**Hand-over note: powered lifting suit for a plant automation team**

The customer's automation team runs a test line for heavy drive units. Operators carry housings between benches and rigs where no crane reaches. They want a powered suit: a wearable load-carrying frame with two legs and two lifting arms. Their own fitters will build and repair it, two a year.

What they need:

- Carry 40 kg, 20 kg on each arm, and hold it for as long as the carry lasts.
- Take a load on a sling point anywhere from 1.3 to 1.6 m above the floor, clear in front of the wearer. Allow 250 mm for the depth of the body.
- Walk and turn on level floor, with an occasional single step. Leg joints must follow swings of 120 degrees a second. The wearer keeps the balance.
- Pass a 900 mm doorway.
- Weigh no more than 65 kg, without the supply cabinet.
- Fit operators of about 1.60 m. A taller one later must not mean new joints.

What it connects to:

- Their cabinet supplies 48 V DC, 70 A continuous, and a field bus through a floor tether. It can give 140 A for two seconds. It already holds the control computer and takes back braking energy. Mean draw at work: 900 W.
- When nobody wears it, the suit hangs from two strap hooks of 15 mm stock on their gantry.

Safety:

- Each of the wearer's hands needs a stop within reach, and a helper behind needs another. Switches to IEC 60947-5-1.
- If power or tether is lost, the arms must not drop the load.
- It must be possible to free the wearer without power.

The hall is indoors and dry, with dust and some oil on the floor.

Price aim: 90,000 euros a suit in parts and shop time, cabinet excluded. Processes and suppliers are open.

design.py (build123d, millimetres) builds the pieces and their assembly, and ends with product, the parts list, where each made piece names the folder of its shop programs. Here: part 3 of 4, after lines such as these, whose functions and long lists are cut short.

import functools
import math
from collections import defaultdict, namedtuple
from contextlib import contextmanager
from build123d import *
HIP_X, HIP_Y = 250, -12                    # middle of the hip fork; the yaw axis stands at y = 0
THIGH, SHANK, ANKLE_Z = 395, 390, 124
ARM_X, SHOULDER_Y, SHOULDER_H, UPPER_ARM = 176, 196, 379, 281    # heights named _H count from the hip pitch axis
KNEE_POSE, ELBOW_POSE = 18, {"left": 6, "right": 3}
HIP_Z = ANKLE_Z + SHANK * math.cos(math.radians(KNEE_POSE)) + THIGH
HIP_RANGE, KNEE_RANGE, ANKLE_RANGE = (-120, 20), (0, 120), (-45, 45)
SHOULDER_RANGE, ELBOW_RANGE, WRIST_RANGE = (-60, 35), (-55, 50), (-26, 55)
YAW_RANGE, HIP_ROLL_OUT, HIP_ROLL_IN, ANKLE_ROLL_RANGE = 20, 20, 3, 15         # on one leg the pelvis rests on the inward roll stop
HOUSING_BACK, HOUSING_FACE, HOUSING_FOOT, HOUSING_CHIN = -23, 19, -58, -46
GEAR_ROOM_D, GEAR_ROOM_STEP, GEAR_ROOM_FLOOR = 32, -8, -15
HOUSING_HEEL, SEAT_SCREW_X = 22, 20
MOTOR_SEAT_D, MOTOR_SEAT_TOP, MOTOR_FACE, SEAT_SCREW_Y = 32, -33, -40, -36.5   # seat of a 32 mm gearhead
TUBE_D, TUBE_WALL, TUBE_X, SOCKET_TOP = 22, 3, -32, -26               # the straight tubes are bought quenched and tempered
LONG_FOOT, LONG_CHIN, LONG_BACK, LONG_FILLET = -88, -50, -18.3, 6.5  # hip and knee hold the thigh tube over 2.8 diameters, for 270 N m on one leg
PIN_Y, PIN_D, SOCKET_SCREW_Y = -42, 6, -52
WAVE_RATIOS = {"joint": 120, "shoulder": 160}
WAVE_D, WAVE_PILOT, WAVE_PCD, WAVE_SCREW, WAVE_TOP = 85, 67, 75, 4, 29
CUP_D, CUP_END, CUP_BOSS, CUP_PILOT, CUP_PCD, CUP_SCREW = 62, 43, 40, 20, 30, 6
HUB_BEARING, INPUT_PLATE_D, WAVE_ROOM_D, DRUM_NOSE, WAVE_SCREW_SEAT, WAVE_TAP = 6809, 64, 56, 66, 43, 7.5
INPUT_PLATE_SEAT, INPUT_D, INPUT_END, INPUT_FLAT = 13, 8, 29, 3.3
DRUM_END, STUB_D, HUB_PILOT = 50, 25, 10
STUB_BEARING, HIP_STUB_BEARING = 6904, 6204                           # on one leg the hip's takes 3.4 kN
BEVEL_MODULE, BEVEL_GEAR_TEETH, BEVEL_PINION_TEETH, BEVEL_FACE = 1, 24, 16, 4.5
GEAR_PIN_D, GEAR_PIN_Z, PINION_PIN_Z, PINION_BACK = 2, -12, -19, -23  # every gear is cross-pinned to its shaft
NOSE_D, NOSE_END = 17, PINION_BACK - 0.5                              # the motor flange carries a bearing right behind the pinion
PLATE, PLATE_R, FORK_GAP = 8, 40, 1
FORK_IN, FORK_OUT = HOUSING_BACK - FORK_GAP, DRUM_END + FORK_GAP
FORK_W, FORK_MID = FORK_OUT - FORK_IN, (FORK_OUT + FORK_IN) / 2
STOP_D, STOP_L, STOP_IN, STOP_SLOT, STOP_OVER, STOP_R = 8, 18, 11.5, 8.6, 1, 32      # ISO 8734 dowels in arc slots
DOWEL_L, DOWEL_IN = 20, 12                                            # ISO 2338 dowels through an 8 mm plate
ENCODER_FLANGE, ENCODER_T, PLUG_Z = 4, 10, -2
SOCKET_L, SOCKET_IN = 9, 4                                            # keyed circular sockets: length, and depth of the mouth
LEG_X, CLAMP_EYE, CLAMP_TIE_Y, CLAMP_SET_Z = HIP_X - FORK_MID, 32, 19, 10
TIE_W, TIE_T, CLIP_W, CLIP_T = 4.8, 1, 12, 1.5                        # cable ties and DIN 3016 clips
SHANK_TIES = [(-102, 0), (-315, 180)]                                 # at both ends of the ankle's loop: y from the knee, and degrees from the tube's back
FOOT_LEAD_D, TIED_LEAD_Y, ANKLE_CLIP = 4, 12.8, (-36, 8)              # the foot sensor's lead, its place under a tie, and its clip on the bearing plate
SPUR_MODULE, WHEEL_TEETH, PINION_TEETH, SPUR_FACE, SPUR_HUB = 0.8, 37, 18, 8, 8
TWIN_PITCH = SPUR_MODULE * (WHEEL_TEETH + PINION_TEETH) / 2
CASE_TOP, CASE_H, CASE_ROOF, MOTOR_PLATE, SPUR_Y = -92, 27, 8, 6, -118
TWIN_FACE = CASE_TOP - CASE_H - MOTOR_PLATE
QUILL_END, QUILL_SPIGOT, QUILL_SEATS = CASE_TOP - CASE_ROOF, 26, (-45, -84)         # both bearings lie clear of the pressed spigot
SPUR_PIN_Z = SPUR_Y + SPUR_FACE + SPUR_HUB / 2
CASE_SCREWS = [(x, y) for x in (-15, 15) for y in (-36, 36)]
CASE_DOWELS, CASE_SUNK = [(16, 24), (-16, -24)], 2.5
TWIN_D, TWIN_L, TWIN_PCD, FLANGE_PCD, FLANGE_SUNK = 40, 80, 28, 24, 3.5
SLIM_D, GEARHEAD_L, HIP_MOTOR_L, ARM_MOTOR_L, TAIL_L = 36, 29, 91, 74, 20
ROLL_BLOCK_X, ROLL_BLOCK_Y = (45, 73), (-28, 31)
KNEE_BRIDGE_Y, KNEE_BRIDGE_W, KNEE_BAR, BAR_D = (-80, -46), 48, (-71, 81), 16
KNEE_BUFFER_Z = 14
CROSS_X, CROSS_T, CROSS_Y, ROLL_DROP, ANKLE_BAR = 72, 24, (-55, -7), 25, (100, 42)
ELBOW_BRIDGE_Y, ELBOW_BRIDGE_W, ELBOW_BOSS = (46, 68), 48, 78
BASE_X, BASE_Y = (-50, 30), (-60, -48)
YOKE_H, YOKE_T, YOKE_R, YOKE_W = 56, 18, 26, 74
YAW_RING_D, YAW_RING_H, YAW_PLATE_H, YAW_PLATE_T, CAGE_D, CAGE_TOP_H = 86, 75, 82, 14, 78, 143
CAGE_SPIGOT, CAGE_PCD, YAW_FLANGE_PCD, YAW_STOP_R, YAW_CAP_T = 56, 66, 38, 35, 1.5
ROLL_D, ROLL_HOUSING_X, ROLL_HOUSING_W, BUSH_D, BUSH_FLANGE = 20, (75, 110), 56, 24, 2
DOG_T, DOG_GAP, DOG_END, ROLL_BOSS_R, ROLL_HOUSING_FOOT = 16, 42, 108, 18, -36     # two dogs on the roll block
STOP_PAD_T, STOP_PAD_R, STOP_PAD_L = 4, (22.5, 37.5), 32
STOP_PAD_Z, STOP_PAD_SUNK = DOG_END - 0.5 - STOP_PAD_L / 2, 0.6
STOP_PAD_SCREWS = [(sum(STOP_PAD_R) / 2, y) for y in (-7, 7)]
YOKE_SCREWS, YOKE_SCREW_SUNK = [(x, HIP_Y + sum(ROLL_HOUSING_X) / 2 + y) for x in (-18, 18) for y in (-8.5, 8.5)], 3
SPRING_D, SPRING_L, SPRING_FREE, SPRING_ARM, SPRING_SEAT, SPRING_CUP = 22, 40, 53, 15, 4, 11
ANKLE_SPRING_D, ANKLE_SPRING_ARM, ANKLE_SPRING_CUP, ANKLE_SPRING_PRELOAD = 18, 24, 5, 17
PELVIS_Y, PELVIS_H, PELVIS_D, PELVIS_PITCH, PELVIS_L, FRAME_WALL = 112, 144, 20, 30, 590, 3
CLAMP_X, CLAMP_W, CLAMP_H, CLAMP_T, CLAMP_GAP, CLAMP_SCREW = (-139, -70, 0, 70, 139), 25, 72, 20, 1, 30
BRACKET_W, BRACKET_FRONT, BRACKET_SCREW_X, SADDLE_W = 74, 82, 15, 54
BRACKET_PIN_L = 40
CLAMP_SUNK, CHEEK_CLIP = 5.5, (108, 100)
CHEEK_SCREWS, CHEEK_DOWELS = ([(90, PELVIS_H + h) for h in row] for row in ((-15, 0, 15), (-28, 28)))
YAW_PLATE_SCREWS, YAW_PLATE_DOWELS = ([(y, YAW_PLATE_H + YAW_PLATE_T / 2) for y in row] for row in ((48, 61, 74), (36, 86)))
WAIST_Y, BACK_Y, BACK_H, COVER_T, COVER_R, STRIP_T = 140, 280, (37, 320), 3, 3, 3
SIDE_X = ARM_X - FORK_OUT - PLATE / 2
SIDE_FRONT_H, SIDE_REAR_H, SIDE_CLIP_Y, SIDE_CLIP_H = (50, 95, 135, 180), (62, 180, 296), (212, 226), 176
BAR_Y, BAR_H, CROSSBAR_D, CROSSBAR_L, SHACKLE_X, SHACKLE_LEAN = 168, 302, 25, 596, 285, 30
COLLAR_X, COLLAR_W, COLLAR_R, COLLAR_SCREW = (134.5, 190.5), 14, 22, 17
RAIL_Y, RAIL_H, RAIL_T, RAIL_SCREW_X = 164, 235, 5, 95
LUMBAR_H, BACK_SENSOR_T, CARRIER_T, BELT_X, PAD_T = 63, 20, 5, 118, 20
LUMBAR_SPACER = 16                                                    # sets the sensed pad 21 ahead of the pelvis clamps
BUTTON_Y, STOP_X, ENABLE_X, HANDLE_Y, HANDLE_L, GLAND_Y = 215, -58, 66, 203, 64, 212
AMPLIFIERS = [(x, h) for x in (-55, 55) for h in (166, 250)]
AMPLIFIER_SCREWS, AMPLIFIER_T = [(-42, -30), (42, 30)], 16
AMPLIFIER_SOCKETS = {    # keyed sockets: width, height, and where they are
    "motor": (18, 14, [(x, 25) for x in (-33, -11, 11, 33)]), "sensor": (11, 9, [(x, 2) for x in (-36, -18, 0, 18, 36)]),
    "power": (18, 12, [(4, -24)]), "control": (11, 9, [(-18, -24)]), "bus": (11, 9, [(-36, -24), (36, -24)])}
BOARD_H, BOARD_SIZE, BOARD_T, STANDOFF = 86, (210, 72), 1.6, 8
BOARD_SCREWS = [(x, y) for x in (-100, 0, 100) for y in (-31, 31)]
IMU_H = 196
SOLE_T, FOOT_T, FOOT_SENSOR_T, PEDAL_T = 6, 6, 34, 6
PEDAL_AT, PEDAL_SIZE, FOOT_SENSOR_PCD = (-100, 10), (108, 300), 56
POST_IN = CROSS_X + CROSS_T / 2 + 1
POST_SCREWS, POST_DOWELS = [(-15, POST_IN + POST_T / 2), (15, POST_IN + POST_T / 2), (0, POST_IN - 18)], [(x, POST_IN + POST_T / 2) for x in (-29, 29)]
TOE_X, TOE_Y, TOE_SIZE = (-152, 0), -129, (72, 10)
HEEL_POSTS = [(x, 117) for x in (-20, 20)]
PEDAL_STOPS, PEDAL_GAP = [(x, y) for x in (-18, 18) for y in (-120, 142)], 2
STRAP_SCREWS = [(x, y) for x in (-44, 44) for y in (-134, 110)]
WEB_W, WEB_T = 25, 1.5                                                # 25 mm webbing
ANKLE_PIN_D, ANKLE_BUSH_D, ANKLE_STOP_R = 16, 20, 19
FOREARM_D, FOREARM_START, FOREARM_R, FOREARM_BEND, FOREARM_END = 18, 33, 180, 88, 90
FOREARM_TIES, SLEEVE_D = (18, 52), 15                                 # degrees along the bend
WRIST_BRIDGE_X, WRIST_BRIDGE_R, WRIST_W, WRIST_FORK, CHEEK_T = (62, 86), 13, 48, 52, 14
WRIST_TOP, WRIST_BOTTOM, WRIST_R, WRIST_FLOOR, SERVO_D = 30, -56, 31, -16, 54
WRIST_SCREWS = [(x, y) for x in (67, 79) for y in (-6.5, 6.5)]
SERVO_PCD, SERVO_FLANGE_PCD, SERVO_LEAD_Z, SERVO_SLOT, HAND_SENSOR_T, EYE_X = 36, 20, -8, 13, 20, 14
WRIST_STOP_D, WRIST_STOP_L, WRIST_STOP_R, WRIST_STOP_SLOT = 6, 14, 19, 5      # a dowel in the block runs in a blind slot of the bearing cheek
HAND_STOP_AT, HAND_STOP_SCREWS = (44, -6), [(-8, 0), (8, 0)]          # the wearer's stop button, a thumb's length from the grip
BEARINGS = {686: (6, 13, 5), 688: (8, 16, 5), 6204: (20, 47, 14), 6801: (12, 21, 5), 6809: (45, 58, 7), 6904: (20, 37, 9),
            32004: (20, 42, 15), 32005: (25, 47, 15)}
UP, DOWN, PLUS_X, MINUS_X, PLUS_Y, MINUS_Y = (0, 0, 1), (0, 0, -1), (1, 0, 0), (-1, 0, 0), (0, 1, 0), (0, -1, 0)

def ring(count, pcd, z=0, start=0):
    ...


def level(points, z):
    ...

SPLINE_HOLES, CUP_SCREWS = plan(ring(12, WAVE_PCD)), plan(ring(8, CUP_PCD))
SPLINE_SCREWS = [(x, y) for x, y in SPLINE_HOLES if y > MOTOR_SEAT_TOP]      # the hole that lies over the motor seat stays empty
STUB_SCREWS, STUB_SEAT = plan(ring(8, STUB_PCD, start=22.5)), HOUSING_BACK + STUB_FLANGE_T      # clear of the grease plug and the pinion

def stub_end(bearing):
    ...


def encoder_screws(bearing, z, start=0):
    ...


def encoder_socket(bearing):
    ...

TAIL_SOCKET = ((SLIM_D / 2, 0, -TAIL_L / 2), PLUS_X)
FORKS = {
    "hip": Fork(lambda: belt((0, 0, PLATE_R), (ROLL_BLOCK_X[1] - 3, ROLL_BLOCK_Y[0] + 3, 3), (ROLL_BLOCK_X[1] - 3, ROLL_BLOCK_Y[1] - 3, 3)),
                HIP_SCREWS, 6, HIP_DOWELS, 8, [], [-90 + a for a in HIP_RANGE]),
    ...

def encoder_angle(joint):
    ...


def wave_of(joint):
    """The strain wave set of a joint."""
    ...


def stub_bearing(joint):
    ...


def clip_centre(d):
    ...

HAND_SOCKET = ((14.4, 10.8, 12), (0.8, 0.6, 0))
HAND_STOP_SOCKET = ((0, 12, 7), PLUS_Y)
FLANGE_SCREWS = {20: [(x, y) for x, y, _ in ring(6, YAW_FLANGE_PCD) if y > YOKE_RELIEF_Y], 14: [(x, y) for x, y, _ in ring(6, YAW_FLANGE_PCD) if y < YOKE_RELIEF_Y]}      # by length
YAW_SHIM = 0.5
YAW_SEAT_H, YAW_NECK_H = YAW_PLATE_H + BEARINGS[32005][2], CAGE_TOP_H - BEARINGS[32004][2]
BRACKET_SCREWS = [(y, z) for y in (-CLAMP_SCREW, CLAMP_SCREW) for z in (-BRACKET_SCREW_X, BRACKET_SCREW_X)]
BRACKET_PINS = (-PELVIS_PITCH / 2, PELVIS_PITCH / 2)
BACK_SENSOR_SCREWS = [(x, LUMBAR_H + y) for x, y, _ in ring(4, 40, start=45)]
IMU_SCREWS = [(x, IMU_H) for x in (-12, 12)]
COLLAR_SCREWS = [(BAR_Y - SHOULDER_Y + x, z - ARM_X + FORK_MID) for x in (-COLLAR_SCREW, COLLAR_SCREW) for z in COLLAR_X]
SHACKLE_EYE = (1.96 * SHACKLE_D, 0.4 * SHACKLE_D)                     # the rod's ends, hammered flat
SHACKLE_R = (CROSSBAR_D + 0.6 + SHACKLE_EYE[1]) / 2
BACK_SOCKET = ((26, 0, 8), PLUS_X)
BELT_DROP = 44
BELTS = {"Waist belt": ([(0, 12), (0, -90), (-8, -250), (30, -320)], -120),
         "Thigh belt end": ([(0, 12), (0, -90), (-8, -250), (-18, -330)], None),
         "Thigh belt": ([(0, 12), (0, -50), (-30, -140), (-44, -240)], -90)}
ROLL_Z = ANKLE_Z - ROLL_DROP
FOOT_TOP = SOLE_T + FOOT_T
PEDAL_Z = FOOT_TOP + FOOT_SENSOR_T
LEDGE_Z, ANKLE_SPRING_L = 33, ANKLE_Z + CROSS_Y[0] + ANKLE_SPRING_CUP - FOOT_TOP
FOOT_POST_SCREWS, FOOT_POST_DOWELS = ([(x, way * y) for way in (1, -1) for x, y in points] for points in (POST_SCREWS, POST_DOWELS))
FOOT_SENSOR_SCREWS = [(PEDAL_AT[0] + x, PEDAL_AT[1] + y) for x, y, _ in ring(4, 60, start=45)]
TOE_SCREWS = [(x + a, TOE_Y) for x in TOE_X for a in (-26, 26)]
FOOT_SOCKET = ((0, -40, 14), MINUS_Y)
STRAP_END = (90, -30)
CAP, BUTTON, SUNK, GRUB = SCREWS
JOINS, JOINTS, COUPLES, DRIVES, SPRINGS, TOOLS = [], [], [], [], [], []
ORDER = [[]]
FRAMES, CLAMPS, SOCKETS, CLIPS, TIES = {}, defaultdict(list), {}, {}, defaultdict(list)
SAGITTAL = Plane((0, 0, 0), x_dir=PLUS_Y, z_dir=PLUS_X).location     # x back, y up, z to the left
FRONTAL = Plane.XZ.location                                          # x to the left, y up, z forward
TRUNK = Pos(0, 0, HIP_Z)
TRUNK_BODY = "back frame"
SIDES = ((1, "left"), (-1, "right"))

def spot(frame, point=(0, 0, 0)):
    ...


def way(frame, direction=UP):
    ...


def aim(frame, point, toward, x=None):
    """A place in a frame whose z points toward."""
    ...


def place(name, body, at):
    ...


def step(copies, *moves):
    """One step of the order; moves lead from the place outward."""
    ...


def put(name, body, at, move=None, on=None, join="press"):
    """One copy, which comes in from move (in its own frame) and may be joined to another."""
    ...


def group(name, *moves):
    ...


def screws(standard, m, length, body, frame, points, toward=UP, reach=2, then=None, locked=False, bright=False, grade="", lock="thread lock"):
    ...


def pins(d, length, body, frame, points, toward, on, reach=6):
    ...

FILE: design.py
def tie(name, body, at, on=None):
    copy = place(name, body, at)
    ORDER[-1].append({"put": [copy], "in_place": "tied"})
    if on:
        JOINS.append([copy, on, "tie"])


def loom_clip(name, d, body, at):
    put(f"Loom clip {d}", body, at, (0, 0, 10))
    screws(BUTTON, 5, 8, body, at, [(0, 0, CLIP_T)])
    CLIPS[name] = (body, at * Pos(clip_centre(d)), d)


def note_socket(name, body, frame, root, along):
    """Keeps the floor of a socket's mouth for the lead that ends there."""
    SOCKETS[name] = (body, aim(frame, root, along) * Pos(0, 0, SOCKET_L - SOCKET_IN))


def bearing(size, at, outer_body, inner_body, move):
    rings = [place(f"Bearing {size} outer ring", outer_body, at), place(f"Bearing {size} inner ring", inner_body, at)]
    step(rings, way(at, (0, 0, move)))
    return rings


def stop_pin(body, frame, point, toward, on):
    put("Stop pin", body, aim(frame, point, toward) * Pos(0, 0, -STOP_IN), (0, 0, STOP_L), on)


def press(*pairs):
    JOINS.extend([a, b, "press"] for a, b in pairs)


def hinge(name, on, moves, frame, axis=UP, travel=None, **more):
    JOINTS.append({"name": name, "type": "hinge", "on": on, "moves": moves, "at": spot(frame), "axis": way(frame, axis), **({"range": list(travel)} if travel else {}), **more})


def stride(hand):
    """One foot off the floor, as it must be to roll at hip or ankle."""
    return {f"{hand} hip": -50, f"{hand} knee": 62, f"{hand} ankle": -10}


def stance(hand):
    """The foot flat under the hip, where it stands to take up a load."""
    return {f"{hand} hip": -13, f"{hand} knee": 8, f"{hand} ankle": 5}


def arms(shoulder, elbow, wrist):
    return {f"{hand} {joint}": angle for _, hand in SIDES for joint, angle in (("shoulder", shoulder), ("elbow", elbow), ("wrist", wrist))}


# A load is taken up and carried with the shoulders at their forward stop, well ahead of the wearer's chest
PICK_UP, CARRY = arms(SHOULDER_RANGE[1] - 1, 8, -21), arms(SHOULDER_RANGE[1] - 1, -22, -12)


def facing(frame, hand):
    return frame if hand > 0 else frame * Rot(0, 180, 0)


def slim_drive(joint, link, quill, kind):
    """One gearmotor in the housing's seat."""
    rotor, tail = f"{joint} pinion", quill * Pos(0, 0, MOTOR_FACE - {"Hip": HIP_MOTOR_L, "Arm": ARM_MOTOR_L}[kind])
    motor = [place(f"{kind} gearmotor", link, quill), place(f"{kind} gearmotor shaft", rotor, quill), place(f"{kind} motor tail", link, tail)]
    step(motor)
    note_socket(f"{joint} motor", link, tail, *TAIL_SOCKET)
    with group(f"{joint} motor flange", way(quill, (0, 0, 35))):
        flange = put("Motor flange", link, quill)
        rings = bearing(686, quill * Pos(0, 0, NOSE_END - BEARINGS[686][2]), link, rotor, 20)
    screws(CAP, 3, 8, link, quill, ring(3, FLANGE_PCD, MOTOR_SEAT_TOP - FLANGE_SUNK, 60), reach=18, locked=True)
    put("Pinion shim", rotor, quill * Pos(0, 0, NOSE_END), (0, 0, 15))
    press((rings[0], flange))
    JOINS.append([rings[1], motor[1], "glue"])      # a sliding fit with retaining compound: nothing may be pressed onto a gearhead's shaft
    return motor[:2]


def twin_drive(joint, link, frame, quill):
    """Two motors side by side, summed by spur gears on the pinion shaft."""
    rotor, across, motors = f"{joint} pinion", quill * Rot(0, 0, 90), []
    case = put("Twin case", link, quill * Pos(0, 0, CASE_TOP - CASE_H))
    sleeve = put("Quill", link, quill, (0, 0, 15), case)
    upper = bearing(688, quill * Pos(0, 0, QUILL_SEATS[0]), link, rotor, 20)
    shaft = put("Pinion shaft", rotor, across, (0, 0, -115))
    lower = bearing(688, quill * Pos(0, 0, QUILL_SEATS[1] - BEARINGS[688][2]), link, rotor, -40)
    put("Pinion spacer", rotor, quill * Pos(0, 0, QUILL_SEATS[0] + BEARINGS[688][2]), (0, 0, 32))
    press((upper[0], sleeve), (lower[0], sleeve), (upper[1], shaft), (lower[1], shaft))
    wheel = put("Spur wheel", rotor, across * Pos(0, 0, SPUR_Y), (0, 0, -25))
    pins(GEAR_PIN_D, 16, rotor, across, [(8, 0, SPUR_PIN_Z)], MINUS_X, wheel, 40)
    outer = math.copysign(1, way(across, PLUS_X)[0] * frame.position.X)
    for end in (-outer, outer)[:1 if joint.endswith("knee") else 2]:      # the outer hole of the thigh takes a loom clip
        screws(GRUB, 5, 6, link, across, [(end * 44, 0, SPUR_PIN_Z)], (end, 0, 0))
    with group(f"{joint} motors", way(quill, (0, 0, -30))):
        plate = put("Motor plate", link, quill * Pos(0, 0, TWIN_FACE))
        pins(3, 10, link, quill, level(CASE_DOWELS, TWIN_FACE + 1), UP, plate)
        for k, y in enumerate((TWIN_PITCH, -TWIN_PITCH)):
            spindle, face = f"{joint} motor {k + 1}", quill * Pos(0, y, TWIN_FACE) * Rot(0, 0, math.copysign(90, y))
            turning, tail = face * Rot(0, 0, 180 / PINION_TEETH * (y > 0)), quill * Pos(0, y, TWIN_FACE - TWIN_L)
            motor = [place("Leg motor", link, face), place("Leg motor shaft", spindle, turning), place("Leg motor tail", link, tail)]
            step(motor, way(face, (0, 0, -30)))
            note_socket(spindle, link, tail, *TAIL_SOCKET)
            screws(SUNK, 3, 10, link, face, ring(3, TWIN_PCD, MOTOR_PLATE))
            pinion = put("Spur pinion", spindle, turning * Pos(0, 0, SPUR_Y - TWIN_FACE), (0, 0, 20))
            pins(GEAR_PIN_D, 12, spindle, turning, [(6, 0, SPUR_PIN_Z - TWIN_FACE)], MINUS_X, pinion)
            hinge(spindle, link, spindle, face)
            COUPLES.append({"follows": spindle, "drive": rotor, "ratio": -WHEEL_TEETH / PINION_TEETH, "between": [pinion, wheel]})
            motors += motor[:2]
    screws(CAP, 4, 30, link, quill, level(CASE_SCREWS, CASE_TOP - CASE_SUNK))
    return motors


def of_set(name, gear_set):
    return name if gear_set == "joint" else f"{gear_set.capitalize()} {name.lower()}"


# N m and degrees a second at the joint. Every motor has a power-off brake; without friction's help it holds 200 N m at the hip,
# 222 at knee and ankle, 192 at the shoulder and 144 at the elbow.
RATINGS = {
    "hip": {"rated": 74, "peak": 158, "speed": 145},           # 0.18 N m x 666 x 0.62; the peak is the motor's at 15 A
    "knee": {"rated": 86, "peak": 200, "speed": 145},          # 2 x 0.18 N m x 370 x 0.65; the peak is the motors' at 9.8 A
    "ankle": {"rated": 86, "peak": 160, "speed": 145},         # the same motors and gear, held to 7.8 A; pushing off with 40 kg asks 133
    "shoulder": {"rated": 140, "peak": 200, "speed": 50},      # 0.84 N m x 240 x 0.7, which is the gear's limit for mean torque too
    "elbow": {"rated": 105, "peak": 165, "speed": 65},         # 0.84 N m x 180 x 0.7; the peak is the motor's at 7.5 A
}

def gearbox(joint, frame, fork_frame, drum_side, link, fork, kind, bright_plug):
    """A pitch gearbox with its motor. frame: the housing's, with the motor toward -y; drum_side: +1 if the drum faces the robot's left."""
    hand, gear_set, journal = drum_side * round(way(frame)[0]), wave_of(joint), stub_bearing(joint)
    axle, output = facing(frame, hand), facing(fork_frame, drum_side)
    shaft_body, rotor = f"{joint} input", f"{joint} pinion"
    housing = put(("Thigh housing" if link.endswith("thigh") else "Joint housing") + " mirrored" * (hand < 0), link, frame)
    stub = put("Hip stub axle" if journal == HIP_STUB_BEARING else "Stub axle", link, axle, (0, 0, -20))
    screws(SUNK, 4, 10, link, axle, level(STUB_SCREWS, HOUSING_BACK), DOWN, grade="10.9")
    put("Encoder magnet", link, axle * Pos(0, 0, stub_end(journal)), (0, 0, -8), stub, "glue")
    stop_pin(link, axle, (0, STOP_R, HOUSING_BACK), DOWN, housing)
    with group(f"{joint} input shaft", way(axle, (0, 0, 45))):      # both bearings are pressed on by their inner rings, outside the housing
        shaft = put("Input shaft", shaft_body, axle)
        gear = put("Bevel gear", shaft_body, axle, (0, 0, -20))
        pins(GEAR_PIN_D, 16, shaft_body, axle, [(8, 0, GEAR_PIN_Z)], MINUS_X, gear)
        small = bearing(686, axle * Pos(0, 0, GEAR_ROOM_FLOOR - 5), link, shaft_body, -15)
        with group(f"{joint} input plate", way(axle, (0, 0, 25))):
            plate = put("Input plate", link, axle)
            large = bearing(688, axle * Pos(0, 0, INPUT_PLATE_SEAT - 3), link, shaft_body, -15)
    put(of_set("Circular spline", gear_set), link, axle, (0, 0, 20))
    cam = put(of_set("Wave generator", gear_set), shaft_body, axle, (0, 0, 20))
    put("Washer screw M4x8", shaft_body, axle * Pos(0, 0, INPUT_END), (0, 0, 24))
    with group(f"{joint} drum", way(axle, (0, 0, 25))):
        drum = put("Drum", link, axle)
        main = bearing(HUB_BEARING, axle * Pos(0, 0, DRUM_END - BEARINGS[HUB_BEARING][2]), link, fork, 12)
        hub = put("Output hub", fork, output, (0, 0, 20))
        cup = put(of_set("Flexspline", gear_set), fork, output, (0, 0, -25))
        put("Cup clamp ring", fork, output, (0, 0, -30))
        screws(SUNK, 3, 20, fork, output, [(0, 0, FORK_OUT + PLATE - 1)])
    screws(CAP, WAVE_SCREW, 30, link, frame, level(SPLINE_SCREWS, hand * WAVE_SCREW_SEAT), (0, 0, hand))
    press((small[0], stub), (small[1], shaft), (large[0], plate), (large[1], shaft), (main[0], drum), (main[1], hub))

    quill = aim(frame, (0, 0, 0), PLUS_Y, PLUS_X)
    with group(f"{joint} motor unit", way(quill, (0, 0, -55))):
        motors = twin_drive(joint, link, frame, quill) if kind == "Twin" else slim_drive(joint, link, quill, kind)
        turning = quill * Rot(0, 0, 90 * (kind == "Twin"))
        pinion = put("Bevel pinion", rotor, turning, (0, 0, 20))
        pins(GEAR_PIN_D, 12, rotor, turning, [(6, 0, PINION_PIN_Z)], MINUS_X, pinion)
    screws(CAP, 4, 10, link, frame, [(SEAT_SCREW_X, SEAT_SCREW_Y, 0)], PLUS_X, 8, locked=True)
    put("Bright grease plug" if bright_plug else "Black grease plug", link, aim(frame, (-WAVE_D / 2, 0, PLUG_Z * hand), MINUS_X), (0, 0, 16))

    hinge(shaft_body, link, shaft_body, axle)
    hinge(rotor, link, rotor, quill)
    carried = kind == "Hip" or gear_set == "shoulder"      # the housing moves, the flexspline stands
    COUPLES.append({"follows": shaft_body, "drive": joint, "ratio": WAVE_RATIOS[gear_set] * drum_side * (1 if carried else -1), "between": [cam, cup], "unit": True})
    COUPLES.append({"follows": rotor, "drive": shaft_body, "ratio": -BEVEL_GEAR_TEETH / BEVEL_PINION_TEETH, "between": [pinion, gear]})
    DRIVES.append({"joint": joint, "by": motors[:2], **RATINGS[joint.split()[-1]], "brake": True})
    FRAMES[joint] = frame
    return housing, stub


def fasten_plate(kind, body, frame, plate, face, out):
    """The screws that hold a fork plate, whose outer face looks toward out, and then the dowels, reamed through plate and bridge together."""
    fork = FORKS[kind]
    screws(CAP, fork.m, 20, body, frame, level(fork.screws, face), (0, 0, out), locked=True)
    if fork.bars:
        screws(CAP, fork.m, 20, body, frame, level(fork.bars, face), (0, 0, out), locked=True, bright=True)
    pins(fork.dowel_d, DOWEL_L, body, frame, level(fork.dowels, face), (0, 0, -out), plate)


def drive_side(kind, body, frame, drum_side):
    plate = put(f"{kind.capitalize()} drive plate", body, frame * Pos(0, 0, drum_side * (FORK_OUT + PLATE / 2) - PLATE / 2), (0, 0, 14 * drum_side))
    fasten_plate(kind, body, frame, plate, drum_side * (FORK_OUT + PLATE), drum_side)


def hub_screws(body, frame, drum_side):
    screws(CAP, CUP_SCREW, 30, body, facing(frame, drum_side), level(CUP_SCREWS, FORK_OUT + PLATE), locked=True)


def bearing_side(joint, body, frame, drum_side, link, stub):
    """The bearing goes into its plate first, and so lines the plate up on the stub axle."""
    kind, size, face = joint.split()[-1], stub_bearing(joint), drum_side * (FORK_IN - PLATE)
    with group(f"{joint} bearing plate", way(frame, (0, 0, -18 * drum_side))):
        plate = put(f"{kind.capitalize()} bearing plate" + " mirrored" * (drum_side < 0), body, frame * Pos(0, 0, face))
        rings = bearing(size, facing(frame, drum_side) * Pos(0, 0, stub_end(size)), body, link, 18)
    press((rings[0], plate), (rings[1], stub))
    fasten_plate(kind, body, frame, plate, face, -drum_side)
    half_turn = (drum_side < 0) != (kind in ("hip", "shoulder"))      # the socket looks toward the trunk
    reader = aim(frame * Rot(0, 0, encoder_angle(kind) + 180 * half_turn), (0, 0, face), (0, 0, -drum_side), PLUS_X)
    put("Hip absolute encoder" if size == HIP_STUB_BEARING else "Absolute encoder", body, reader, (0, 0, 10))
    screws(CAP, 3, 10, body, reader, encoder_screws(size, ENCODER_FLANGE), reach=8, then=[0, -400, 0])
    note_socket(f"{joint} encoder", body, reader, encoder_socket(size), PLUS_Y)


def link_tube(name, body, frame, move):
    """frame: at the link's upper axis, the link toward -y."""
    return put(name, body, aim(frame, (TUBE_X, 0, 0), PLUS_Y, PLUS_X), move)


def socket_pin(body, frame, housing, tube, bonded=True):
    """A cross pin carries the tube; glue, or else a set screw, takes up its play."""
    hand = -1 if "mirrored" in housing else 1
    pins(PIN_D, 40, body, frame, [(TUBE_X, PIN_Y, (HOUSING_BACK + HOUSING_FACE) / 2 * hand - 20)], UP, housing)
    if bonded:
        JOINS.append([tube, housing, "glue"])
    else:
        screws(GRUB, 6, 10, body, frame, [(TUBE_X, SOCKET_SCREW_Y, -hand * (TUBE_D / 2 + 10))], (0, 0, -hand), reach=6)


def cable_clamp(body, frame, y, side, move):
    at = aim(frame, (TUBE_X, y, 0), (0, side, 0), MINUS_X) * Rot(0, 0, -12)
    clamp = put("Cable clamp", body, at, (0, 0, side * move))
    CLAMPS[body].append(at)
    screws(GRUB, 4, 10, body, at, [(0, TUBE_D / 2 + 10, CLAMP_SET_Z)], PLUS_Y, 8)
    tie("Clamp tie", body, at, clamp)


def springs(name, length, seat_body, seat_frame, seats, moving_body, move):
    for floor in seats:
        at = aim(seat_frame, floor, PLUS_Y)
        copy = put(name, seat_body, at, (0, 0, move))
        SPRINGS.append({"copy": copy, "from": [seat_body, spot(at)], "to": [moving_body, spot(at, (0, 0, length))]})


def back_frame():
    body, waist = TRUNK_BODY, TRUNK * Pos(0, WAIST_Y, 0) * FRONTAL
    put("Waist plate", body, waist)
    sensor = waist * Pos(0, LUMBAR_H, PLATE)
    put("Back force sensor", body, sensor, (0, 0, 10))
    note_socket("back sensor", body, sensor, *BACK_SOCKET)
    screws(CAP, 4, 16, body, waist, level(BACK_SENSOR_SCREWS, 0), DOWN)
    step([place("Inertial unit", body, waist * Pos(0, IMU_H, PLATE)), place("Inertial unit plug", body, aim(waist, (19, IMU_H, PLATE + 12), PLUS_X))], way(waist, (0, 0, 10)))
    screws(CAP, 4, 14, body, waist, level(IMU_SCREWS, 0), DOWN)
    side_plates = {}
    for side, hand in SIDES:
        side_plates[side] = put("Back side plate", body, TRUNK * SAGITTAL * Pos(0, 0, side * SIDE_X - PLATE / 2), (30, 0, 0))
        screws(CAP, 5, 20, body, waist, [(side * SIDE_X, h, PLATE) for h in SIDE_FRONT_H], locked=True)
        for limb, d, y, toward in zip(("leg", "arm"), (20, 15), SIDE_CLIP_Y, (DOWN, UP)):
            loom_clip(f"{hand} {limb} loom", d, body, aim(TRUNK, (side * (SIDE_X - PLATE / 2), y, SIDE_CLIP_H), (-side, 0, 0), toward))

    tubes = TRUNK * Pos(0, PELVIS_Y, PELVIS_H) * SAGITTAL
    with group("pelvis tubes", [0, -30, 0]):
        halves = [place("Clamp half", body, tubes * Pos(0, 0, CLAMP_X[0]))]
        step(halves)
        for y in (-PELVIS_PITCH / 2, PELVIS_PITCH / 2):
            put("Pelvis tube", body, tubes * Pos(0, y, 0), (-20, 0, 0))
        for x in CLAMP_X[1:]:
            halves.append(put("Clamp half", body, tubes * Pos(0, 0, x), (20, 0, 0)))
        for x in CLAMP_X:
            halves.append(put("Clamp half", body, tubes * Pos(0, 0, x) * Rot(0, 180, 0), (20, 0, 0)))
    screws(CAP, 5, 45, body, tubes, [(CLAMP_SUNK - CLAMP_T, y, x) for x in CLAMP_X for y in (-CLAMP_SCREW, CLAMP_SCREW)], MINUS_X)
    JOINS.extend([half, f"Pelvis tube-{k}", "clamp"] for half in halves for k in (1, 2))

    bar = TRUNK * Pos(0, BAR_Y, BAR_H) * SAGITTAL
    put("Crossbar", body, bar, (0, 0, 460))
    for side in (1, -1):
        base = aim(TRUNK, (side * (ARM_X - FORK_MID), SHOULDER_Y, SHOULDER_H + BASE_Y[0]), UP, PLUS_Y)
        for x in COLLAR_X:
            put("Crossbar collar", body, bar * Pos(0, 0, side * x), (0, 0, side * 180))
            screws(GRUB, 6, 10, body, bar, [(0, -CROSSBAR_D / 2 - 10, side * x)], MINUS_Y)
        put("Shoulder base", body, base, (0, 0, 100))
        screws(CAP, 4, 16, body, base, level(COLLAR_SCREWS, BASE_Y[1] - BASE_Y[0] - 4.5))
        fasten_plate("shoulder", body, TRUNK * SAGITTAL * Pos(SHOULDER_Y, SHOULDER_H, 0), side_plates[side], side * (SIDE_X - PLATE / 2), -side)
        shackle = TRUNK * Pos(side * SHACKLE_X, BAR_Y, BAR_H) * FRONTAL * Rot(0, 0, -side * SHACKLE_LEAN)
        put("Shackle", body, shackle, (0, 30, 0))
        screws(CAP, 6, 40, body, shackle, [(0, 0, SHACKLE_R + SHACKLE_EYE[1] / 2)], bright=True)
        put("Lock nut M6", body, aim(shackle, (0, 0, -SHACKLE_R - SHACKLE_EYE[1] / 2), DOWN), (0, 0, 12))


def electrics():
    body, roof = TRUNK_BODY, BACK_H[1]
    wall = TRUNK * Pos(0, BACK_Y, 0) * FRONTAL
    with group("back unit", [0, 130, 0]):
        cover = put("Back cover", body, TRUNK)
        for x, h in BOARD_SCREWS:
            put("Standoff", body, wall * Pos(x, BOARD_H + h, -COVER_T), (0, 0, -16), cover)
        board = wall * Pos(0, BOARD_H, STANDOFF - COVER_T)
        put("Power board", body, board, (0, 0, 120))
        screws(BUTTON, 3, 6, body, board, level(BOARD_SCREWS, BOARD_T))
        for x, h in AMPLIFIERS:
            put("Servo amplifier", body, wall * Pos(x, h, 0), (0, 0, 110))
            screws(BUTTON, 4, 10, body, wall * Pos(x, h, -COVER_T), level(AMPLIFIER_SCREWS, 0), DOWN)
            for kind, (_, _, places) in AMPLIFIER_SOCKETS.items():
                for k, point in enumerate(sorted(places, reverse=x < 0)):
                    note_socket((x, h, kind, k), body, wall * Pos(x, h, 0), (*point, AMPLIFIER_T), UP)
        put("Handle", body, TRUNK * Pos(0, HANDLE_Y, roof), (0, 0, 10))
        screws(BUTTON, 4, 8, body, TRUNK, [(x, HANDLE_Y, roof - COVER_T) for x in (-HANDLE_L / 2, HANDLE_L / 2)], DOWN)
        for name, x in (("Stop button", STOP_X), ("Enable button", ENABLE_X)):
            at = TRUNK * Pos(x, BUTTON_Y, roof)
            put(f"{name} guard", body, at, (0, 0, 10))
            put(name, body, at, (0, 0, 55))
            put("Button nut", body, at * Pos(0, 0, -COVER_T - 5), (0, 0, -45))
        gland = aim(TRUNK, (0, GLAND_Y, BACK_H[0]), DOWN, PLUS_X)
        put("Tether gland", body, gland, (0, 0, 20))
        put("Gland nut", body, gland * Pos(0, 0, -COVER_T - 6), (0, 0, -16))
    screws(BUTTON, 4, 12, body, wall, [(x, h, -COVER_T) for x in (-SIDE_X, SIDE_X) for h in SIDE_REAR_H], DOWN)


def harness():
    body, rail = TRUNK_BODY, TRUNK * Pos(0, RAIL_Y, RAIL_H) * FRONTAL
    carrier = put("Pad rail", body, rail, (0, 0, 40))
    for side in (1, -1):
        put("Harness plate", body, rail * Pos(side * (SIDE_X + RAIL_SCREW_X) / 2, 0, RAIL_T), (0, 0, 20))
        screws(BUTTON, 4, 16, body, rail, [(side * SIDE_X, 0, RAIL_T + STRIP_T)])
        screws(BUTTON, 4, 8, body, rail, [(side * RAIL_SCREW_X, 0, RAIL_T + STRIP_T)])
    put("Upper pad", body, rail * Pos(0, 0, RAIL_T), (0, 0, 30), carrier, "glue")
    lumbar = TRUNK * Pos(0, WAIST_Y - PLATE - BACK_SENSOR_T - LUMBAR_SPACER, LUMBAR_H) * FRONTAL
    put("Lumbar spacer", body, lumbar * Pos(0, 0, -LUMBAR_SPACER), (0, 0, 30))
    carrier = put("Lumbar carrier", body, lumbar, (0, 0, 30))
    screws(SUNK, 4, 30, body, lumbar, ring(4, 30, CARRIER_T))
    put("Lumbar pad", body, lumbar * Pos(0, 0, CARRIER_T), (0, 0, 20), carrier, "glue")
    for side in (1, -1):
        plate = lumbar * Pos(side * BELT_X, 5, CARRIER_T) * Rot(0, 0, side * 8)
        put("Belt plate", body, plate, (0, 0, 20))
        screws(BUTTON, 5, 10, body, plate, [(0, 0, CARRIER_T)])
        anchor = plate * Pos(0, -BELT_DROP, CARRIER_T) * Rot(0, 0, -side * 8)
        for layer, (name, (path, _)) in enumerate(BELTS.items()):
            at, ((x0, y0), (x1, y1)) = facing(anchor * Pos(0, 0, (2 * layer + 1) * WEB_T), -side), path[-2:]
            end = at * Pos(x1, y1, 0) * Rot(0, 0, math.degrees(math.atan2(y1 - y0, x1 - x0)))
            item = "Waist belt end" if name == "Waist belt" and side < 0 else name      # the left one has the prongs, the right one their socket
            unit = [place(item, body, at), place(f"{item} buckle", body, end)]
            if name == "Waist belt":
                unit.append(place(f"{item} keeper", body, end * Pos(-26, 0, 0)))
            step(unit, way(anchor, (0, 0, 20)))
        screws(BUTTON, 5, 16, body, anchor, [(0, 0, 2 * len(BELTS) * WEB_T)])


def hip(side, hand):
    """Bracket, yaw pivot and roll pivot."""
    body, yoke_body, roll_body = TRUNK_BODY, f"{hand} hip yoke", f"{hand} hip fork"
    axis = TRUNK * Pos(side * HIP_X, 0, 0)
    section, clamp = axis * SAGITTAL, axis * Pos(0, PELVIS_Y, PELVIS_H) * SAGITTAL
    with group(f"{hand} hip bracket", [side * 100, 0, 0]):
        block = put("Hip clamp block", body, clamp * Rot(0, 180, 0))
        cheeks = {out: put("Hip cheek", body, section * Pos(0, 0, out * (BRACKET_W + PLATE) / 2 - PLATE / 2), (0, 0, out * 20)) for out in (1, -1)}
        put("Yaw plate", body, axis * Pos(0, 0, YAW_PLATE_H), (0, 0, -30))
        for out, cheek in cheeks.items():
            face = out * (BRACKET_W / 2 + PLATE)
            screws(CAP, 6, 20, body, section, level(CHEEK_SCREWS + YAW_PLATE_SCREWS, face), (0, 0, out), locked=True)
            pins(8, DOWEL_L, body, section, level(CHEEK_DOWELS + YAW_PLATE_DOWELS, face), (0, 0, -out), cheek)
        loom_clip(f"{hand} hip loom", 20, body, aim(section, (*CHEEK_CLIP, side * (BRACKET_W / 2 + PLATE)), (0, 0, side), MINUS_Y))
        cage = put("Yaw cage", body, axis, (0, 0, 30))
        put("Yaw ring", body, axis * Pos(0, 0, YAW_RING_H), (0, 0, -20))
        screws(SUNK, 6, 35, body, axis, ring(4, CAGE_PCD, YAW_RING_H, 45), DOWN, grade="10.9")      # 10 kN each: the cage lifts from 570 N m
        rubber = [place("Torsion spring case", body, axis), place("Torsion spring core", yoke_body, axis)]
        step(rubber, [0, 0, -65])
        lower = bearing(32005, axis * Pos(0, 0, YAW_PLATE_H), body, yoke_body, -25)
        upper = bearing(32004, axis * Pos(0, 0, YAW_NECK_H), body, yoke_body, 20)
    saddle = put("Hip clamp saddle", body, clamp, (30, 0, 0))
    screws(CAP, 5, 30, body, clamp, [(CLAMP_T, y, z) for y, z in BRACKET_SCREWS], PLUS_X)
    pins(PIN_D, BRACKET_PIN_L, body, clamp, [(CLAMP_T, y, 0) for y in BRACKET_PINS], MINUS_X, block)
    JOINS.extend([half, f"Pelvis tube-{k}", "clamp"] for half in (block, saddle) for k in (1, 2))

    fork = axis * Pos(0, HIP_Y, 0) * SAGITTAL
    roll = aim(fork, (0, 0, 0), PLUS_X, DOWN)
    with group(f"{hand} hip yoke unit", [0, 0, -85]):
        yoke = put("Yoke plate", yoke_body, axis * Pos(0, 0, YOKE_H))
        shaft = put("Yaw shaft", yoke_body, axis, (0, 0, 15))
        for length, points in FLANGE_SCREWS.items():      # 12 kN each, flush with the steel flange: it lifts from 520 N m
            screws(CAP, 6, length, yoke_body, axis, level(points, YAW_PLATE_H - 1 - length), DOWN, reach=8, locked=True, grade="12.9")
        stop_pin(yoke_body, axis, (0, YAW_STOP_R, YOKE_H + YOKE_T), UP, yoke)
        with group(f"{hand} hip roll unit", [0, 0, -20]):
            middle = facing(roll * Pos(0, 0, sum(ROLL_HOUSING_X) / 2), side)
            housing = put("Roll housing", yoke_body, middle * Pos(0, 0, -sum(ROLL_HOUSING_X) / 2))
            put("Roll bush", yoke_body, aim(roll, (0, 0, ROLL_HOUSING_X[0]), DOWN), (0, 0, 20), housing)
            put("Roll bush", yoke_body, roll * Pos(0, 0, ROLL_HOUSING_X[1]), (0, 0, 20), housing)
            with group(f"{hand} roll block", [0, -55, 0]):
                block = put("Roll block", roll_body, roll)
                for end in (1, -1):
                    for face in (1, -1):
                        pad = aim(roll, (0, face * DOG_T / 2, STOP_PAD_Z), (0, face, 0), (end, 0, 0))
                        put("Roll stop pad", roll_body, pad, (0, 0, 30))
                        screws(SUNK, 3, 10, roll_body, pad, level(STOP_PAD_SCREWS, STOP_PAD_T - STOP_PAD_SUNK))
                put("Roll shaft", roll_body, roll, (0, 0, -80), block)
            end = ROLL_HOUSING_X[1] + BUSH_FLANGE + 0.2
            put("Washer M8", roll_body, roll * Pos(0, 0, end), (0, 0, 10))
            screws(CAP, 8, 16, roll_body, roll, [(0, 0, end + 2)], locked=True, bright=True)
            cups = [(x, ROLL_BLOCK_Y[1] - SPRING_CUP, sum(ROLL_BLOCK_X) / 2) for x in (-SPRING_ARM, SPRING_ARM)]
            springs("Centring spring", SPRING_L, roll_body, roll, cups, yoke_body, 12)
        screws(CAP, 8, 30, yoke_body, axis, level(YOKE_SCREWS, YOKE_H + YOKE_T - YOKE_SCREW_SUNK), reach=5, locked=True)      # they catch their threads before the springs are loaded
    put("Yaw shim", yoke_body, axis * Pos(0, 0, CAGE_TOP_H), (0, 0, 10))
    put("Washer M8", yoke_body, axis * Pos(0, 0, CAGE_TOP_H + YAW_SHIM), (0, 0, 10))
    screws(CAP, 8, 16, yoke_body, axis, [(0, 0, CAGE_TOP_H + YAW_SHIM + 2)], locked=True, bright=True)
    put("Yaw cap", body, axis * Pos(0, 0, CAGE_TOP_H), (0, 0, 15))
    screws(BUTTON, 3, 6, body, axis, ring(4, CAGE_PCD, CAGE_TOP_H + YAW_CAP_T, 45))
    JOINS.append([rubber[0], cage, "glue"])
    press((lower[0], cage), (upper[0], cage), (lower[1], shaft), (upper[1], shaft))
    hinge(f"{hand} hip yaw", body, yoke_body, axis, UP, (-YAW_RANGE, YAW_RANGE), holds_by=rubber)      # the rubber keeps no setting: it springs back to the middle
    hinge(f"{hand} hip roll", yoke_body, roll_body, roll, UP, sorted((-side * HIP_ROLL_OUT, side * HIP_ROLL_IN)), after=stride(hand))


def leg(side, hand):
    roll_body, thigh, shank, ankle_body = (f"{hand} {n}" for n in ("hip fork", "thigh", "shank", "ankle frame"))
    at_hip = TRUNK * Pos(side * LEG_X, HIP_Y, 0) * SAGITTAL
    at_knee = at_hip * Pos(0, -THIGH, 0)
    knee_fork = at_knee * Rot(0, 0, KNEE_POSE)
    at_ankle = knee_fork * Pos(0, -SHANK, 0)
    ankle_fork = at_ankle * Rot(0, 0, -KNEE_POSE)
    upward, inward = Rot(180, 0, 0), [-side * 15, 0, 0]

    drive_side("hip", roll_body, at_hip, side)
    with group(f"{hand} thigh unit", inward, [0, -150, 0]):
        knee_housing, knee_stub = gearbox(f"{hand} knee", at_knee * upward, knee_fork, side, thigh, shank, "Twin", True)
        loom_clip(f"{hand} thigh loom", 15, thigh, aim(at_knee, (0, -SPUR_PIN_Z, side * 44), (0, 0, side), PLUS_X))
        tube = link_tube("Thigh tube", thigh, at_hip, (0, 0, 120))
        socket_pin(thigh, at_knee * upward, knee_housing, tube)
        for y in (-160, LONG_FOOT - 18):
            cable_clamp(thigh, at_hip, y, side, 20 - y)
        with group(f"{hand} hip gearbox", [0, 0, 140]):
            hip_housing, hip_stub = gearbox(f"{hand} hip", at_hip, at_hip, side, thigh, roll_body, "Hip", False)
        socket_pin(thigh, at_hip, hip_housing, tube)
    hub_screws(roll_body, at_hip, side)
    bearing_side(f"{hand} hip", roll_body, at_hip, side, thigh, hip_stub)

    with group(f"{hand} shank unit", way(knee_fork, (0, -150, 0))):
        ankle_housing, ankle_stub = gearbox(f"{hand} ankle", at_ankle * upward, ankle_fork, side, shank, ankle_body, "Twin", True)
        tube = link_tube("Shank tube", shank, knee_fork, (0, 0, 120))
        socket_pin(shank, at_ankle * upward, ankle_housing, tube)
        cable_clamp(shank, knee_fork, -135, side, 155)
        for y, turn in SHANK_TIES:
            TIES[shank].append(aim(knee_fork, (TUBE_X, y, 0), PLUS_Y, UP) * Rot(0, 0, turn))
            tie("Shank tie", shank, TIES[shank][-1], tube)
        top = facing(knee_fork * Pos(TUBE_X, 0, side * FORK_MID), side)
        bridge = put("Knee bridge", shank, top, (0, 45, 0), tube, "glue")
        pins(PIN_D, 40, shank, top, [(-KNEE_BRIDGE_W / 2, sum(KNEE_BRIDGE_Y) / 2, -FORK_MID)], PLUS_X, bridge)
        put("Knee buffer", shank, aim(top, (-side * KNEE_BRIDGE_W / 2, KNEE_BRIDGE_Y[0] + 10, KNEE_BUFFER_Z), (-side, 0, 0)), (0, 0, 14))
    put("Spacer bar", shank, knee_fork * Pos(*KNEE_BAR, side * FORK_MID), (-30, 0, 0))
    drive_side("knee", shank, knee_fork, side)
    hub_screws(shank, knee_fork, side)
    bearing_side(f"{hand} knee", shank, knee_fork, side, thigh, knee_stub)

    middle = ankle_fork * Pos(0, 0, side * FORK_MID)
    for end in (1, -1):
        at = facing(middle, end) * Pos(CROSS_X, 0, 0)
        with group(f"{hand} ankle cross member {end + 2}", way(at, (40, 0, 0))):
            member = put("Cross member", ankle_body, at)
            pins(ANKLE_PIN_D, 36, ankle_body, at, [(2 - CROSS_T / 2, -ROLL_DROP, 0)], PLUS_X, member)
            stop_pin(ankle_body, at, (CROSS_T / 2, -ROLL_DROP - ANKLE_STOP_R, 0), PLUS_X, member)
    put("Spacer bar", ankle_body, middle * Pos(*ANKLE_BAR, 0), (30, 0, 0))
    drive_side("ankle", ankle_body, ankle_fork, side)
    hub_screws(ankle_body, ankle_fork, side)
    bearing_side(f"{hand} ankle", ankle_body, ankle_fork, side, shank, ankle_stub)
    loom_clip(f"{hand} foot lead", FOOT_LEAD_D, ankle_body, aim(ankle_fork, (*ANKLE_CLIP, side * (FORK_IN - PLATE)), (0, 0, -side), MINUS_X))

    hinge(f"{hand} hip", roll_body, thigh, at_hip, UP, HIP_RANGE)
    hinge(f"{hand} knee", thigh, shank, at_knee, UP, [a - KNEE_POSE for a in KNEE_RANGE])
    hinge(f"{hand} ankle", shank, ankle_body, at_ankle, UP, [a + KNEE_POSE for a in ANKLE_RANGE])
    foot(side, hand, Pos(side * HIP_X, ankle_fork.position.Y, 0))


def foot(side, hand, floor):
    body, ankle_body = f"{hand} foot", f"{hand} ankle frame"
    outward = lambda points, z: [(side * x, y, z) for x, y in points]
    either_way_up = lambda z, thick: facing(floor * Pos(0, 0, z + thick / 2), side) * Pos(0, 0, -thick / 2)
    for end in (1, -1):
        at = aim(floor, (0, end * POST_IN, 0), (0, end, 0), (-end, 0, 0))
        with group(f"{hand} foot post {end + 2}", [0, end * 45, 0]):
            post = put("Foot post", body, at)
            put("Ankle bush", body, at * Pos(0, ROLL_Z, 0), (0, 0, 20), post)
            pins(6, DOWEL_L, body, at, [(x, SOLE_T, y - POST_IN) for x, y in POST_DOWELS], PLUS_Y, post)
        springs("Ankle spring", ANKLE_SPRING_L, body, at, [(x, FOOT_TOP, CROSS_X - POST_IN) for x in (-ANKLE_SPRING_ARM, ANKLE_SPRING_ARM)], ankle_body, -70)
    pedal = floor * Pos(side * PEDAL_AT[0], PEDAL_AT[1], PEDAL_Z)
    with group(f"{hand} foot unit", [0, 0, -140]):
        base = put("Foot base", body, either_way_up(SOLE_T, FOOT_T))
        put("Foot force sensor", body, pedal * Pos(0, 0, -FOOT_SENSOR_T), (0, 0, 10))
        note_socket(f"{hand} foot sensor", body, pedal * Pos(0, 0, -FOOT_SENSOR_T), *FOOT_SOCKET)
        screws(BUTTON, 6, 16, body, floor, outward(FOOT_SENSOR_SCREWS, SOLE_T), DOWN)
        for x in TOE_X:
            put("Toe strip", body, floor * Pos(side * x, TOE_Y, FOOT_TOP), (0, 0, 10))
        screws(BUTTON, 4, 8, body, floor, outward(TOE_SCREWS, FOOT_TOP + STRIP_T))
        with group(f"{hand} pedal unit", [0, 0, 30]):
            put("Pedal", body, pedal)
            for x, y in HEEL_POSTS:
                put("Heel post", body, pedal * Pos(x, y, PEDAL_T), (0, 0, 10))
            screws(CAP, 6, 16, body, pedal, level(HEEL_POSTS, 0), DOWN)
            for point in PEDAL_STOPS:
                put("Pedal stop", body, aim(pedal, (*point, 0), DOWN), (0, 0, 10))
            screws(SUNK, 4, 12, body, pedal, level(PEDAL_STOPS, PEDAL_T))
        screws(SUNK, 4, 12, body, pedal, ring(6, FOOT_SENSOR_PCD, PEDAL_T))
    screws(BUTTON, 6, 25, body, floor, outward(FOOT_POST_SCREWS, SOLE_T), DOWN)      # they draw the base up against the springs
    put("Sole", body, either_way_up(0, SOLE_T), (0, 0, -side * 15), base, "glue")
    for x, y in STRAP_SCREWS:
        swing = (42 if x * side < 0 else 16) * math.copysign(1, y)
        at = pedal * Pos(x, y, PEDAL_T) * Rot(0, 0, swing if x > 0 else 180 - swing)
        item = "Foot strap end" if x * side > 0 else "Foot strap"      # prongs on the inner strap of each pair, their socket on the outer
        step([place(item, body, at), place(f"{item} buckle", body, at * Pos(STRAP_END[0], 0, STRAP_END[1]))], [0, 0, 15])
        screws(BUTTON, 5, 8, body, at, [(0, 0, WEB_T)])
    hinge(f"{hand} ankle roll", ankle_body, body, floor * Pos(0, 0, ROLL_Z), PLUS_Y, (-ANKLE_ROLL_RANGE, ANKLE_ROLL_RANGE), after=stride(hand))

def arm(side, hand):
    upper, fore, hand_body = (f"{hand} {n}" for n in ("upper arm", "forearm", "wrist block"))
    at_shoulder = TRUNK * Pos(side * ARM_X, SHOULDER_Y, SHOULDER_H) * SAGITTAL
    at_elbow = at_shoulder * Pos(0, UPPER_ARM, 0)
    elbow_fork, upward = at_elbow * Rot(0, 0, ELBOW_POSE[hand]), Rot(180, 0, 0)
    with group(f"{hand} upper arm unit", [side * 15, 0, 0], [0, 0, 100]):
        shoulder_housing, shoulder_stub = gearbox(f"{hand} shoulder", at_shoulder * upward, at_shoulder, -side, upper, TRUNK_BODY, "Arm", False)
        tube = link_tube("Arm tube", upper, at_elbow, (0, 0, 130))
        socket_pin(upper, at_shoulder * upward, shoulder_housing, tube)
        collar = aim(at_shoulder, (TUBE_X, -HOUSING_FOOT, 0), PLUS_Y, UP)
        put("Tube collar", upper, collar, (0, 0, 220))
        screws(GRUB, 4, 4, upper, collar, [(0, -TUBE_D / 2 - 4, 5)], MINUS_Y)
        for y in (-150, -90):
            cable_clamp(upper, at_elbow, y, side, 20 - y)
        with group(f"{hand} elbow gearbox", [0, 0, 140]):
            elbow_housing, elbow_stub = gearbox(f"{hand} elbow", at_elbow, elbow_fork, -side, upper, fore, "Arm", True)
        socket_pin(upper, at_elbow, elbow_housing, tube, bonded=False)      # comes off the tube, which frees both arm motors
    hub_screws(TRUNK_BODY, at_shoulder, -side)
    bearing_side(f"{hand} shoulder", TRUNK_BODY, at_shoulder, -side, upper, shoulder_stub)

    middle = elbow_fork * Pos(0, 0, -side * FORK_MID)
    root = aim(middle, (0, 0, 0), PLUS_Y, PLUS_X)
    tip = middle * Pos(-FOREARM_R, ELBOW_BRIDGE_Y[0] + FOREARM_START, 0) * Rot(0, 0, FOREARM_BEND) * Pos(FOREARM_R, FOREARM_END, 0)
    at_wrist = tip * Pos(0, WRIST_BRIDGE_X[0], 0) * Rot(0, 0, -90)
    with group(f"{hand} forearm unit", way(middle, (0, 60, 0))):
        bridge = put("Elbow bridge", fore, root)
        tube = put("Forearm tube", fore, root * Pos(0, 0, ELBOW_BRIDGE_Y[0]), (0, 0, 45), bridge, "glue")
        pins(5, 40, fore, root, [(-ELBOW_BRIDGE_W / 2, 0, sum(ELBOW_BRIDGE_Y) / 2)], PLUS_X, bridge)
        for angle in FOREARM_TIES:
            station = middle * Pos(-FOREARM_R, ELBOW_BRIDGE_Y[0] + FOREARM_START, 0) * Rot(0, 0, angle) * Pos(FOREARM_R, 0, 0)
            TIES[fore].append(aim(station * Rot(0, -side * 30, 0), (0, 0, 0), PLUS_Y, UP))
            tie("Forearm tie", fore, TIES[fore][-1], tube)
        bridge = put("Wrist bridge", fore, at_wrist, (-30, 0, 0), tube, "glue")
        pins(5, 24, fore, at_wrist, [(sum(WRIST_BRIDGE_X) / 2, 12, 0)], MINUS_Y, bridge)
    drive_side("elbow", fore, elbow_fork, -side)
    hub_screws(fore, elbow_fork, -side)
    bearing_side(f"{hand} elbow", fore, elbow_fork, -side, upper, elbow_stub)

    tilt = ELBOW_POSE[hand] + FOREARM_BEND - 90
    upright = at_wrist * Rot(0, 0, -tilt)
    cheeks = [at_wrist * Rot(turn, 0, 0) * Pos(0, 0, WRIST_FORK / 2) for turn in (0, 180)]
    with group(f"{hand} wrist drive unit", way(cheeks[0], (0, 0, 15))):
        put("Wrist drive cheek", fore, cheeks[0])
        button = cheeks[0] * Pos(*HAND_STOP_AT, 6)
        put("Hand stop button", fore, button, (0, 0, 12))
        screws(SUNK, 3, 12, fore, button, level(HAND_STOP_SCREWS, -6), DOWN, lock="nylon patch")      # a liquid lock would crack the button's ABS case
        note_socket(f"{hand} hand stop", fore, button, *HAND_STOP_SOCKET)
    screws(CAP, 5, 16, fore, cheeks[0], level(WRIST_SCREWS, 6))
    with group(f"{hand} wrist unit", [-10, 0, 0], [0, -100, 0]):
        block = put("Wrist block", hand_body, upright)
        pin, = pins(12, 14, hand_body, upright, [(0, 0, WRIST_FLOOR - 14.5)], UP, block)
        pins(WRIST_STOP_D, WRIST_STOP_L, hand_body, upright, [(WRIST_STOP_R, 0, WRIST_FLOOR - WRIST_STOP_L - 0.3)], UP, block)
        servo = [place("Wrist servo", hand_body, upright), place("Wrist servo flange", fore, at_wrist)]
        step(servo, way(upright, (0, 0, 50)))
        screws(SUNK, 3, 12, hand_body, upright, ring(4, SERVO_PCD, -WRIST_W / 2, 45), DOWN)
        note_socket(f"{hand} wrist servo", hand_body, upright, (SERVO_D / 2, 0, SERVO_LEAD_Z), PLUS_X)
        top = aim(upright, (0, WRIST_TOP, 0), PLUS_Y, PLUS_X)
        put("Hand force sensor", hand_body, top, (0, 0, 10))
        note_socket(f"{hand} hand sensor", hand_body, top, *HAND_SOCKET)
        screws(CAP, 4, 10, hand_body, top, level([(-22.5, 0), (22.5, 0)], 4))
        put("Grip", hand_body, top * Pos(0, 0, HAND_SENSOR_T), (0, 0, 10))
        screws(CAP, 6, 16, hand_body, top, [(0, 0, HAND_SENSOR_T + 8)])
        hook = aim(upright, (EYE_X, WRIST_BOTTOM, 0), MINUS_Y, PLUS_X)
        eye = put("Load eye", hand_body, hook, (0, 0, 16))
    screws(CAP, 4, 16, fore, cheeks[0], ring(4, SERVO_FLANGE_PCD, CHEEK_T - 5, 45), reach=8, then=[0, -200, 0])
    with group(f"{hand} wrist bearing unit", [-15, 0, 0]):
        cheek = put("Wrist bearing cheek", fore, cheeks[1])
        rings = bearing(6801, cheeks[1], fore, hand_body, -10)
    screws(CAP, 5, 16, fore, cheeks[1], level(WRIST_SCREWS, 6))
    press((rings[0], cheek), (rings[1], pin))

    hinge(f"{hand} shoulder", TRUNK_BODY, upper, at_shoulder, UP, SHOULDER_RANGE)
    hinge(f"{hand} elbow", upper, fore, at_elbow, UP, [a - ELBOW_POSE[hand] for a in ELBOW_RANGE])
    hinge(f"{hand} wrist", fore, hand_body, at_wrist, UP, [a + tilt for a in WRIST_RANGE])
    DRIVES.append({"joint": f"{hand} wrist", "by": servo, "rated": 7.8, "peak": 23, "speed": 180})
    TOOLS.append({"on": eye, "at": spot(hook, (0, 0, 24)), "payload_kg": 20})      # half of the suit's 40 kg
    FRAMES[f"{hand} wrist"] = upright


def tube_plugs(side):
    out = (side, 0, 0)
    put("Crossbar plug", TRUNK_BODY, aim(TRUNK, (side * CROSSBAR_L / 2, BAR_Y, BAR_H), out), (0, 0, 12), "Crossbar-1")
    for k, h in enumerate((-PELVIS_PITCH / 2, PELVIS_PITCH / 2)):
        put("Pelvis tube plug", TRUNK_BODY, aim(TRUNK, (side * PELVIS_L / 2, PELVIS_Y, PELVIS_H + h), out), (0, 0, 12), f"Pelvis tube-{k + 1}")


@functools.cache
def lay_out():
    back_frame()
    harness()
    for side, hand in SIDES:
        hip(side, hand)
        leg(side, hand)
        arm(side, hand)
        tube_plugs(side)
    electrics()


# ================================================================ cables
# Motor rail: 48 V, 70 A (140 A for two seconds) from the cabinet, which holds the supply, its soft start and the braking shunt, by two 16 mm2 cores of the tether
#   to the power board's screw terminals; from there through a 25 A fuse, an XT60 plug and 4 mm2 cores to each amplifier. Nothing switches it on the suit,
#   so the shunt takes what the motors give back, during a stop too.
# Logic rail: 48 V, 3 A, fused straight off the inlet; it stays live during a stop and when a motor fuse blows. The amplifiers give 5 V to encoders and sensors.
# Stop: one button on each wrist, for the wearer, and one on the back unit, for a helper. Each has two break contacts and a four-core lead to the power board, where the three
#   lie in series on both channels. Each channel feeds one force-guided relay, which holds itself and feeds one safe-torque-off line (48 V, 1 A) of all four amplifiers.
#   Either line, when dead, blocks the power stages and cuts the brake outputs, so all fourteen brakes fall in; so they do when the tether is lost.
#   Only the enable button pulls the relays in again, from a capacitor that charges while both have dropped. Each brake has a hand release to free the wearer.
# Lower amplifier of each side (17 A rated, 36 A peak): two knee motors (4.2 A, 9.8 A each), two ankle motors (4.2 A, 7.8 A each), their brakes (0.09 A each),
#   the leg's three absolute encoders and the foot sensor.
# Upper amplifier of each side (18 A, 34 A): hip motor (7 A, 15 A), shoulder and elbow motors (4.7 A, 7.5 A each), their brakes, wrist servo (1.2 A, 3.5 A), two absolute
#   encoders and the hand sensor. The left one also reads the back sensor and the inertial unit. The field bus runs from the tether through all four.
# Each motor has one hybrid cable for its phases (1 mm2), encoder and brake, with a keyed plug at both ends. Routes are given for the left side as (body, x, y, z).
RUBBER, SLEEVE, BLUE, GREY, WHITE, RED = "black rubber", "#222222 fabric", "#2b3140 plastic", "#77777a plastic", "white plastic", "#b3201c plastic"
HIP_LOOP = [(314, 45, 970), (326, 8, 922), (340, 42, 874), (336, 104, 808), (316, 84, 716), (296, 14, 656)]      # 515 from clip to clip; a stride with yaw asks 440
ELBOW_LOOP = [(214, 156, 1506), (234, 156, 1522), (246, 166, 1498), (240, 186, 1474), (222, 200, 1482)]         # 190 from clamp to socket; the forward stop asks 110
ANKLE_LOOP = {"left": [(318, 20, 345), (368, -10, 308), (402, -10, 235), (390, -10, 158), (345, -12, 122), (295, -14, 140), (262, -12, 200)],
              "right": [(290, 0, 340), (335, -5, 290), (370, -5, 195), (360, -5, 122), (318, -10, 110), (280, -14, 160), (255, -12, 215)]}
THIGH_LOOP = {"left": [(278, -72, 838), (312, -72, 874), (346, -70, 855), (360, -68, 805), (345, -55, 745)],
              "right": [(288, -64, 836), (310, -58, 846), (334, -50, 800), (328, -45, 752), (310, -30, 722)]}
WRIST_LOOP = {"left": [(182, 64, 1792), (190, 10, 1795), (196, 5, 1835), (204, 70, 1868), (200, 75, 1900), (194, -10, 1880), (184, -85, 1838)],
              "right": [(182, 72, 1794), (188, 20, 1795), (196, 25, 1838), (196, 20, 1885), (190, -35, 1902), (190, -85, 1885), (184, -100, 1845)]}
ARM_LOOP = {"left": [(218, 160, 1440), (190, 132, 1408), (152, 132, 1376), (132, 150, 1388), (146, 175, 1420)],
            "right": [(205, 155, 1432), (158, 132, 1398), (100, 138, 1370), (80, 150, 1384), (120, 170, 1412)]}
SLINGS = {"left": [(140, -136, 1530), (156, -138, 1545), (178, -142, 1556), (200, -146, 1602), (200, -146, 1672), None, (128, -132, 1682), (115, -130, 1622), (135, -132, 1566), (176, -130, 1552),
                   (235, -134, 1575), (260, -138, 1635), (235, -140, 1692), None, (150, -152, 1678), (145, -152, 1615), (180, -152, 1570), (245, -140, 1560)],
          "right": [(215, -140, 1575), (190, -140, 1612), (175, -144, 1660), None, (100, -134, 1672), (75, -132, 1610), (95, -132, 1550), (145, -130, 1530), (185, -130, 1546),
                    (192, -130, 1605), (182, -132, 1668), None, (80, -150, 1658), (55, -150, 1595), (80, -150, 1550), (145, -150, 1555), (182, -150, 1600)]}


def cable(d, finish, *points):
    """points: (body, x, y, z); the cable passes each in the mean direction of the stretches before and after it."""
    spots, through = [Vector(p[1:]) for p in points], []
    for k, p in enumerate(points):
        heading = sum(((b - a).normalized() for a, b in zip(spots[max(k - 1, 0):k + 1], spots[max(k - 1, 0) + 1:k + 2])), Vector()).normalized()
        through.append([p[0], [round(v, 1) for v in spots[k]], [round(v, 3) for v in heading]])
    return {"d": d, "finish": finish, "through": through}


def plugged(name, lead=24):
    """The last stretch of a lead, into its socket."""
    body, at = SOCKETS[name]
    return [(body, *spot(at, (0, 0, z))) for z in (lead, 0)]


def terminal(x, h):
    """The last stretch of a lead, into its plug or terminal on the power board."""
    return [(TRUNK_BODY, x, BACK_Y + COVER_T - STANDOFF - BOARD_T - lead, HIP_Z + BOARD_H + h) for lead in (36, 6)]


def clipped(name, k, coming_from):
    """Through a loom clip, at place k of three by three."""
    body, at, d = CLIPS[name]
    across = Vector(k % 3 - 1, 0, k // 3 - 1)
    across = across.normalized() * (d / 2 - 3) if across.length else across
    ends = [spot(at, across + Vector(0, y, 0)) for y in (-CLIP_W / 2 - 1, CLIP_W / 2 + 1)]
    return [(body, *p) for p in sorted(ends, key=lambda p: math.dist(p, coming_from[1:]))]
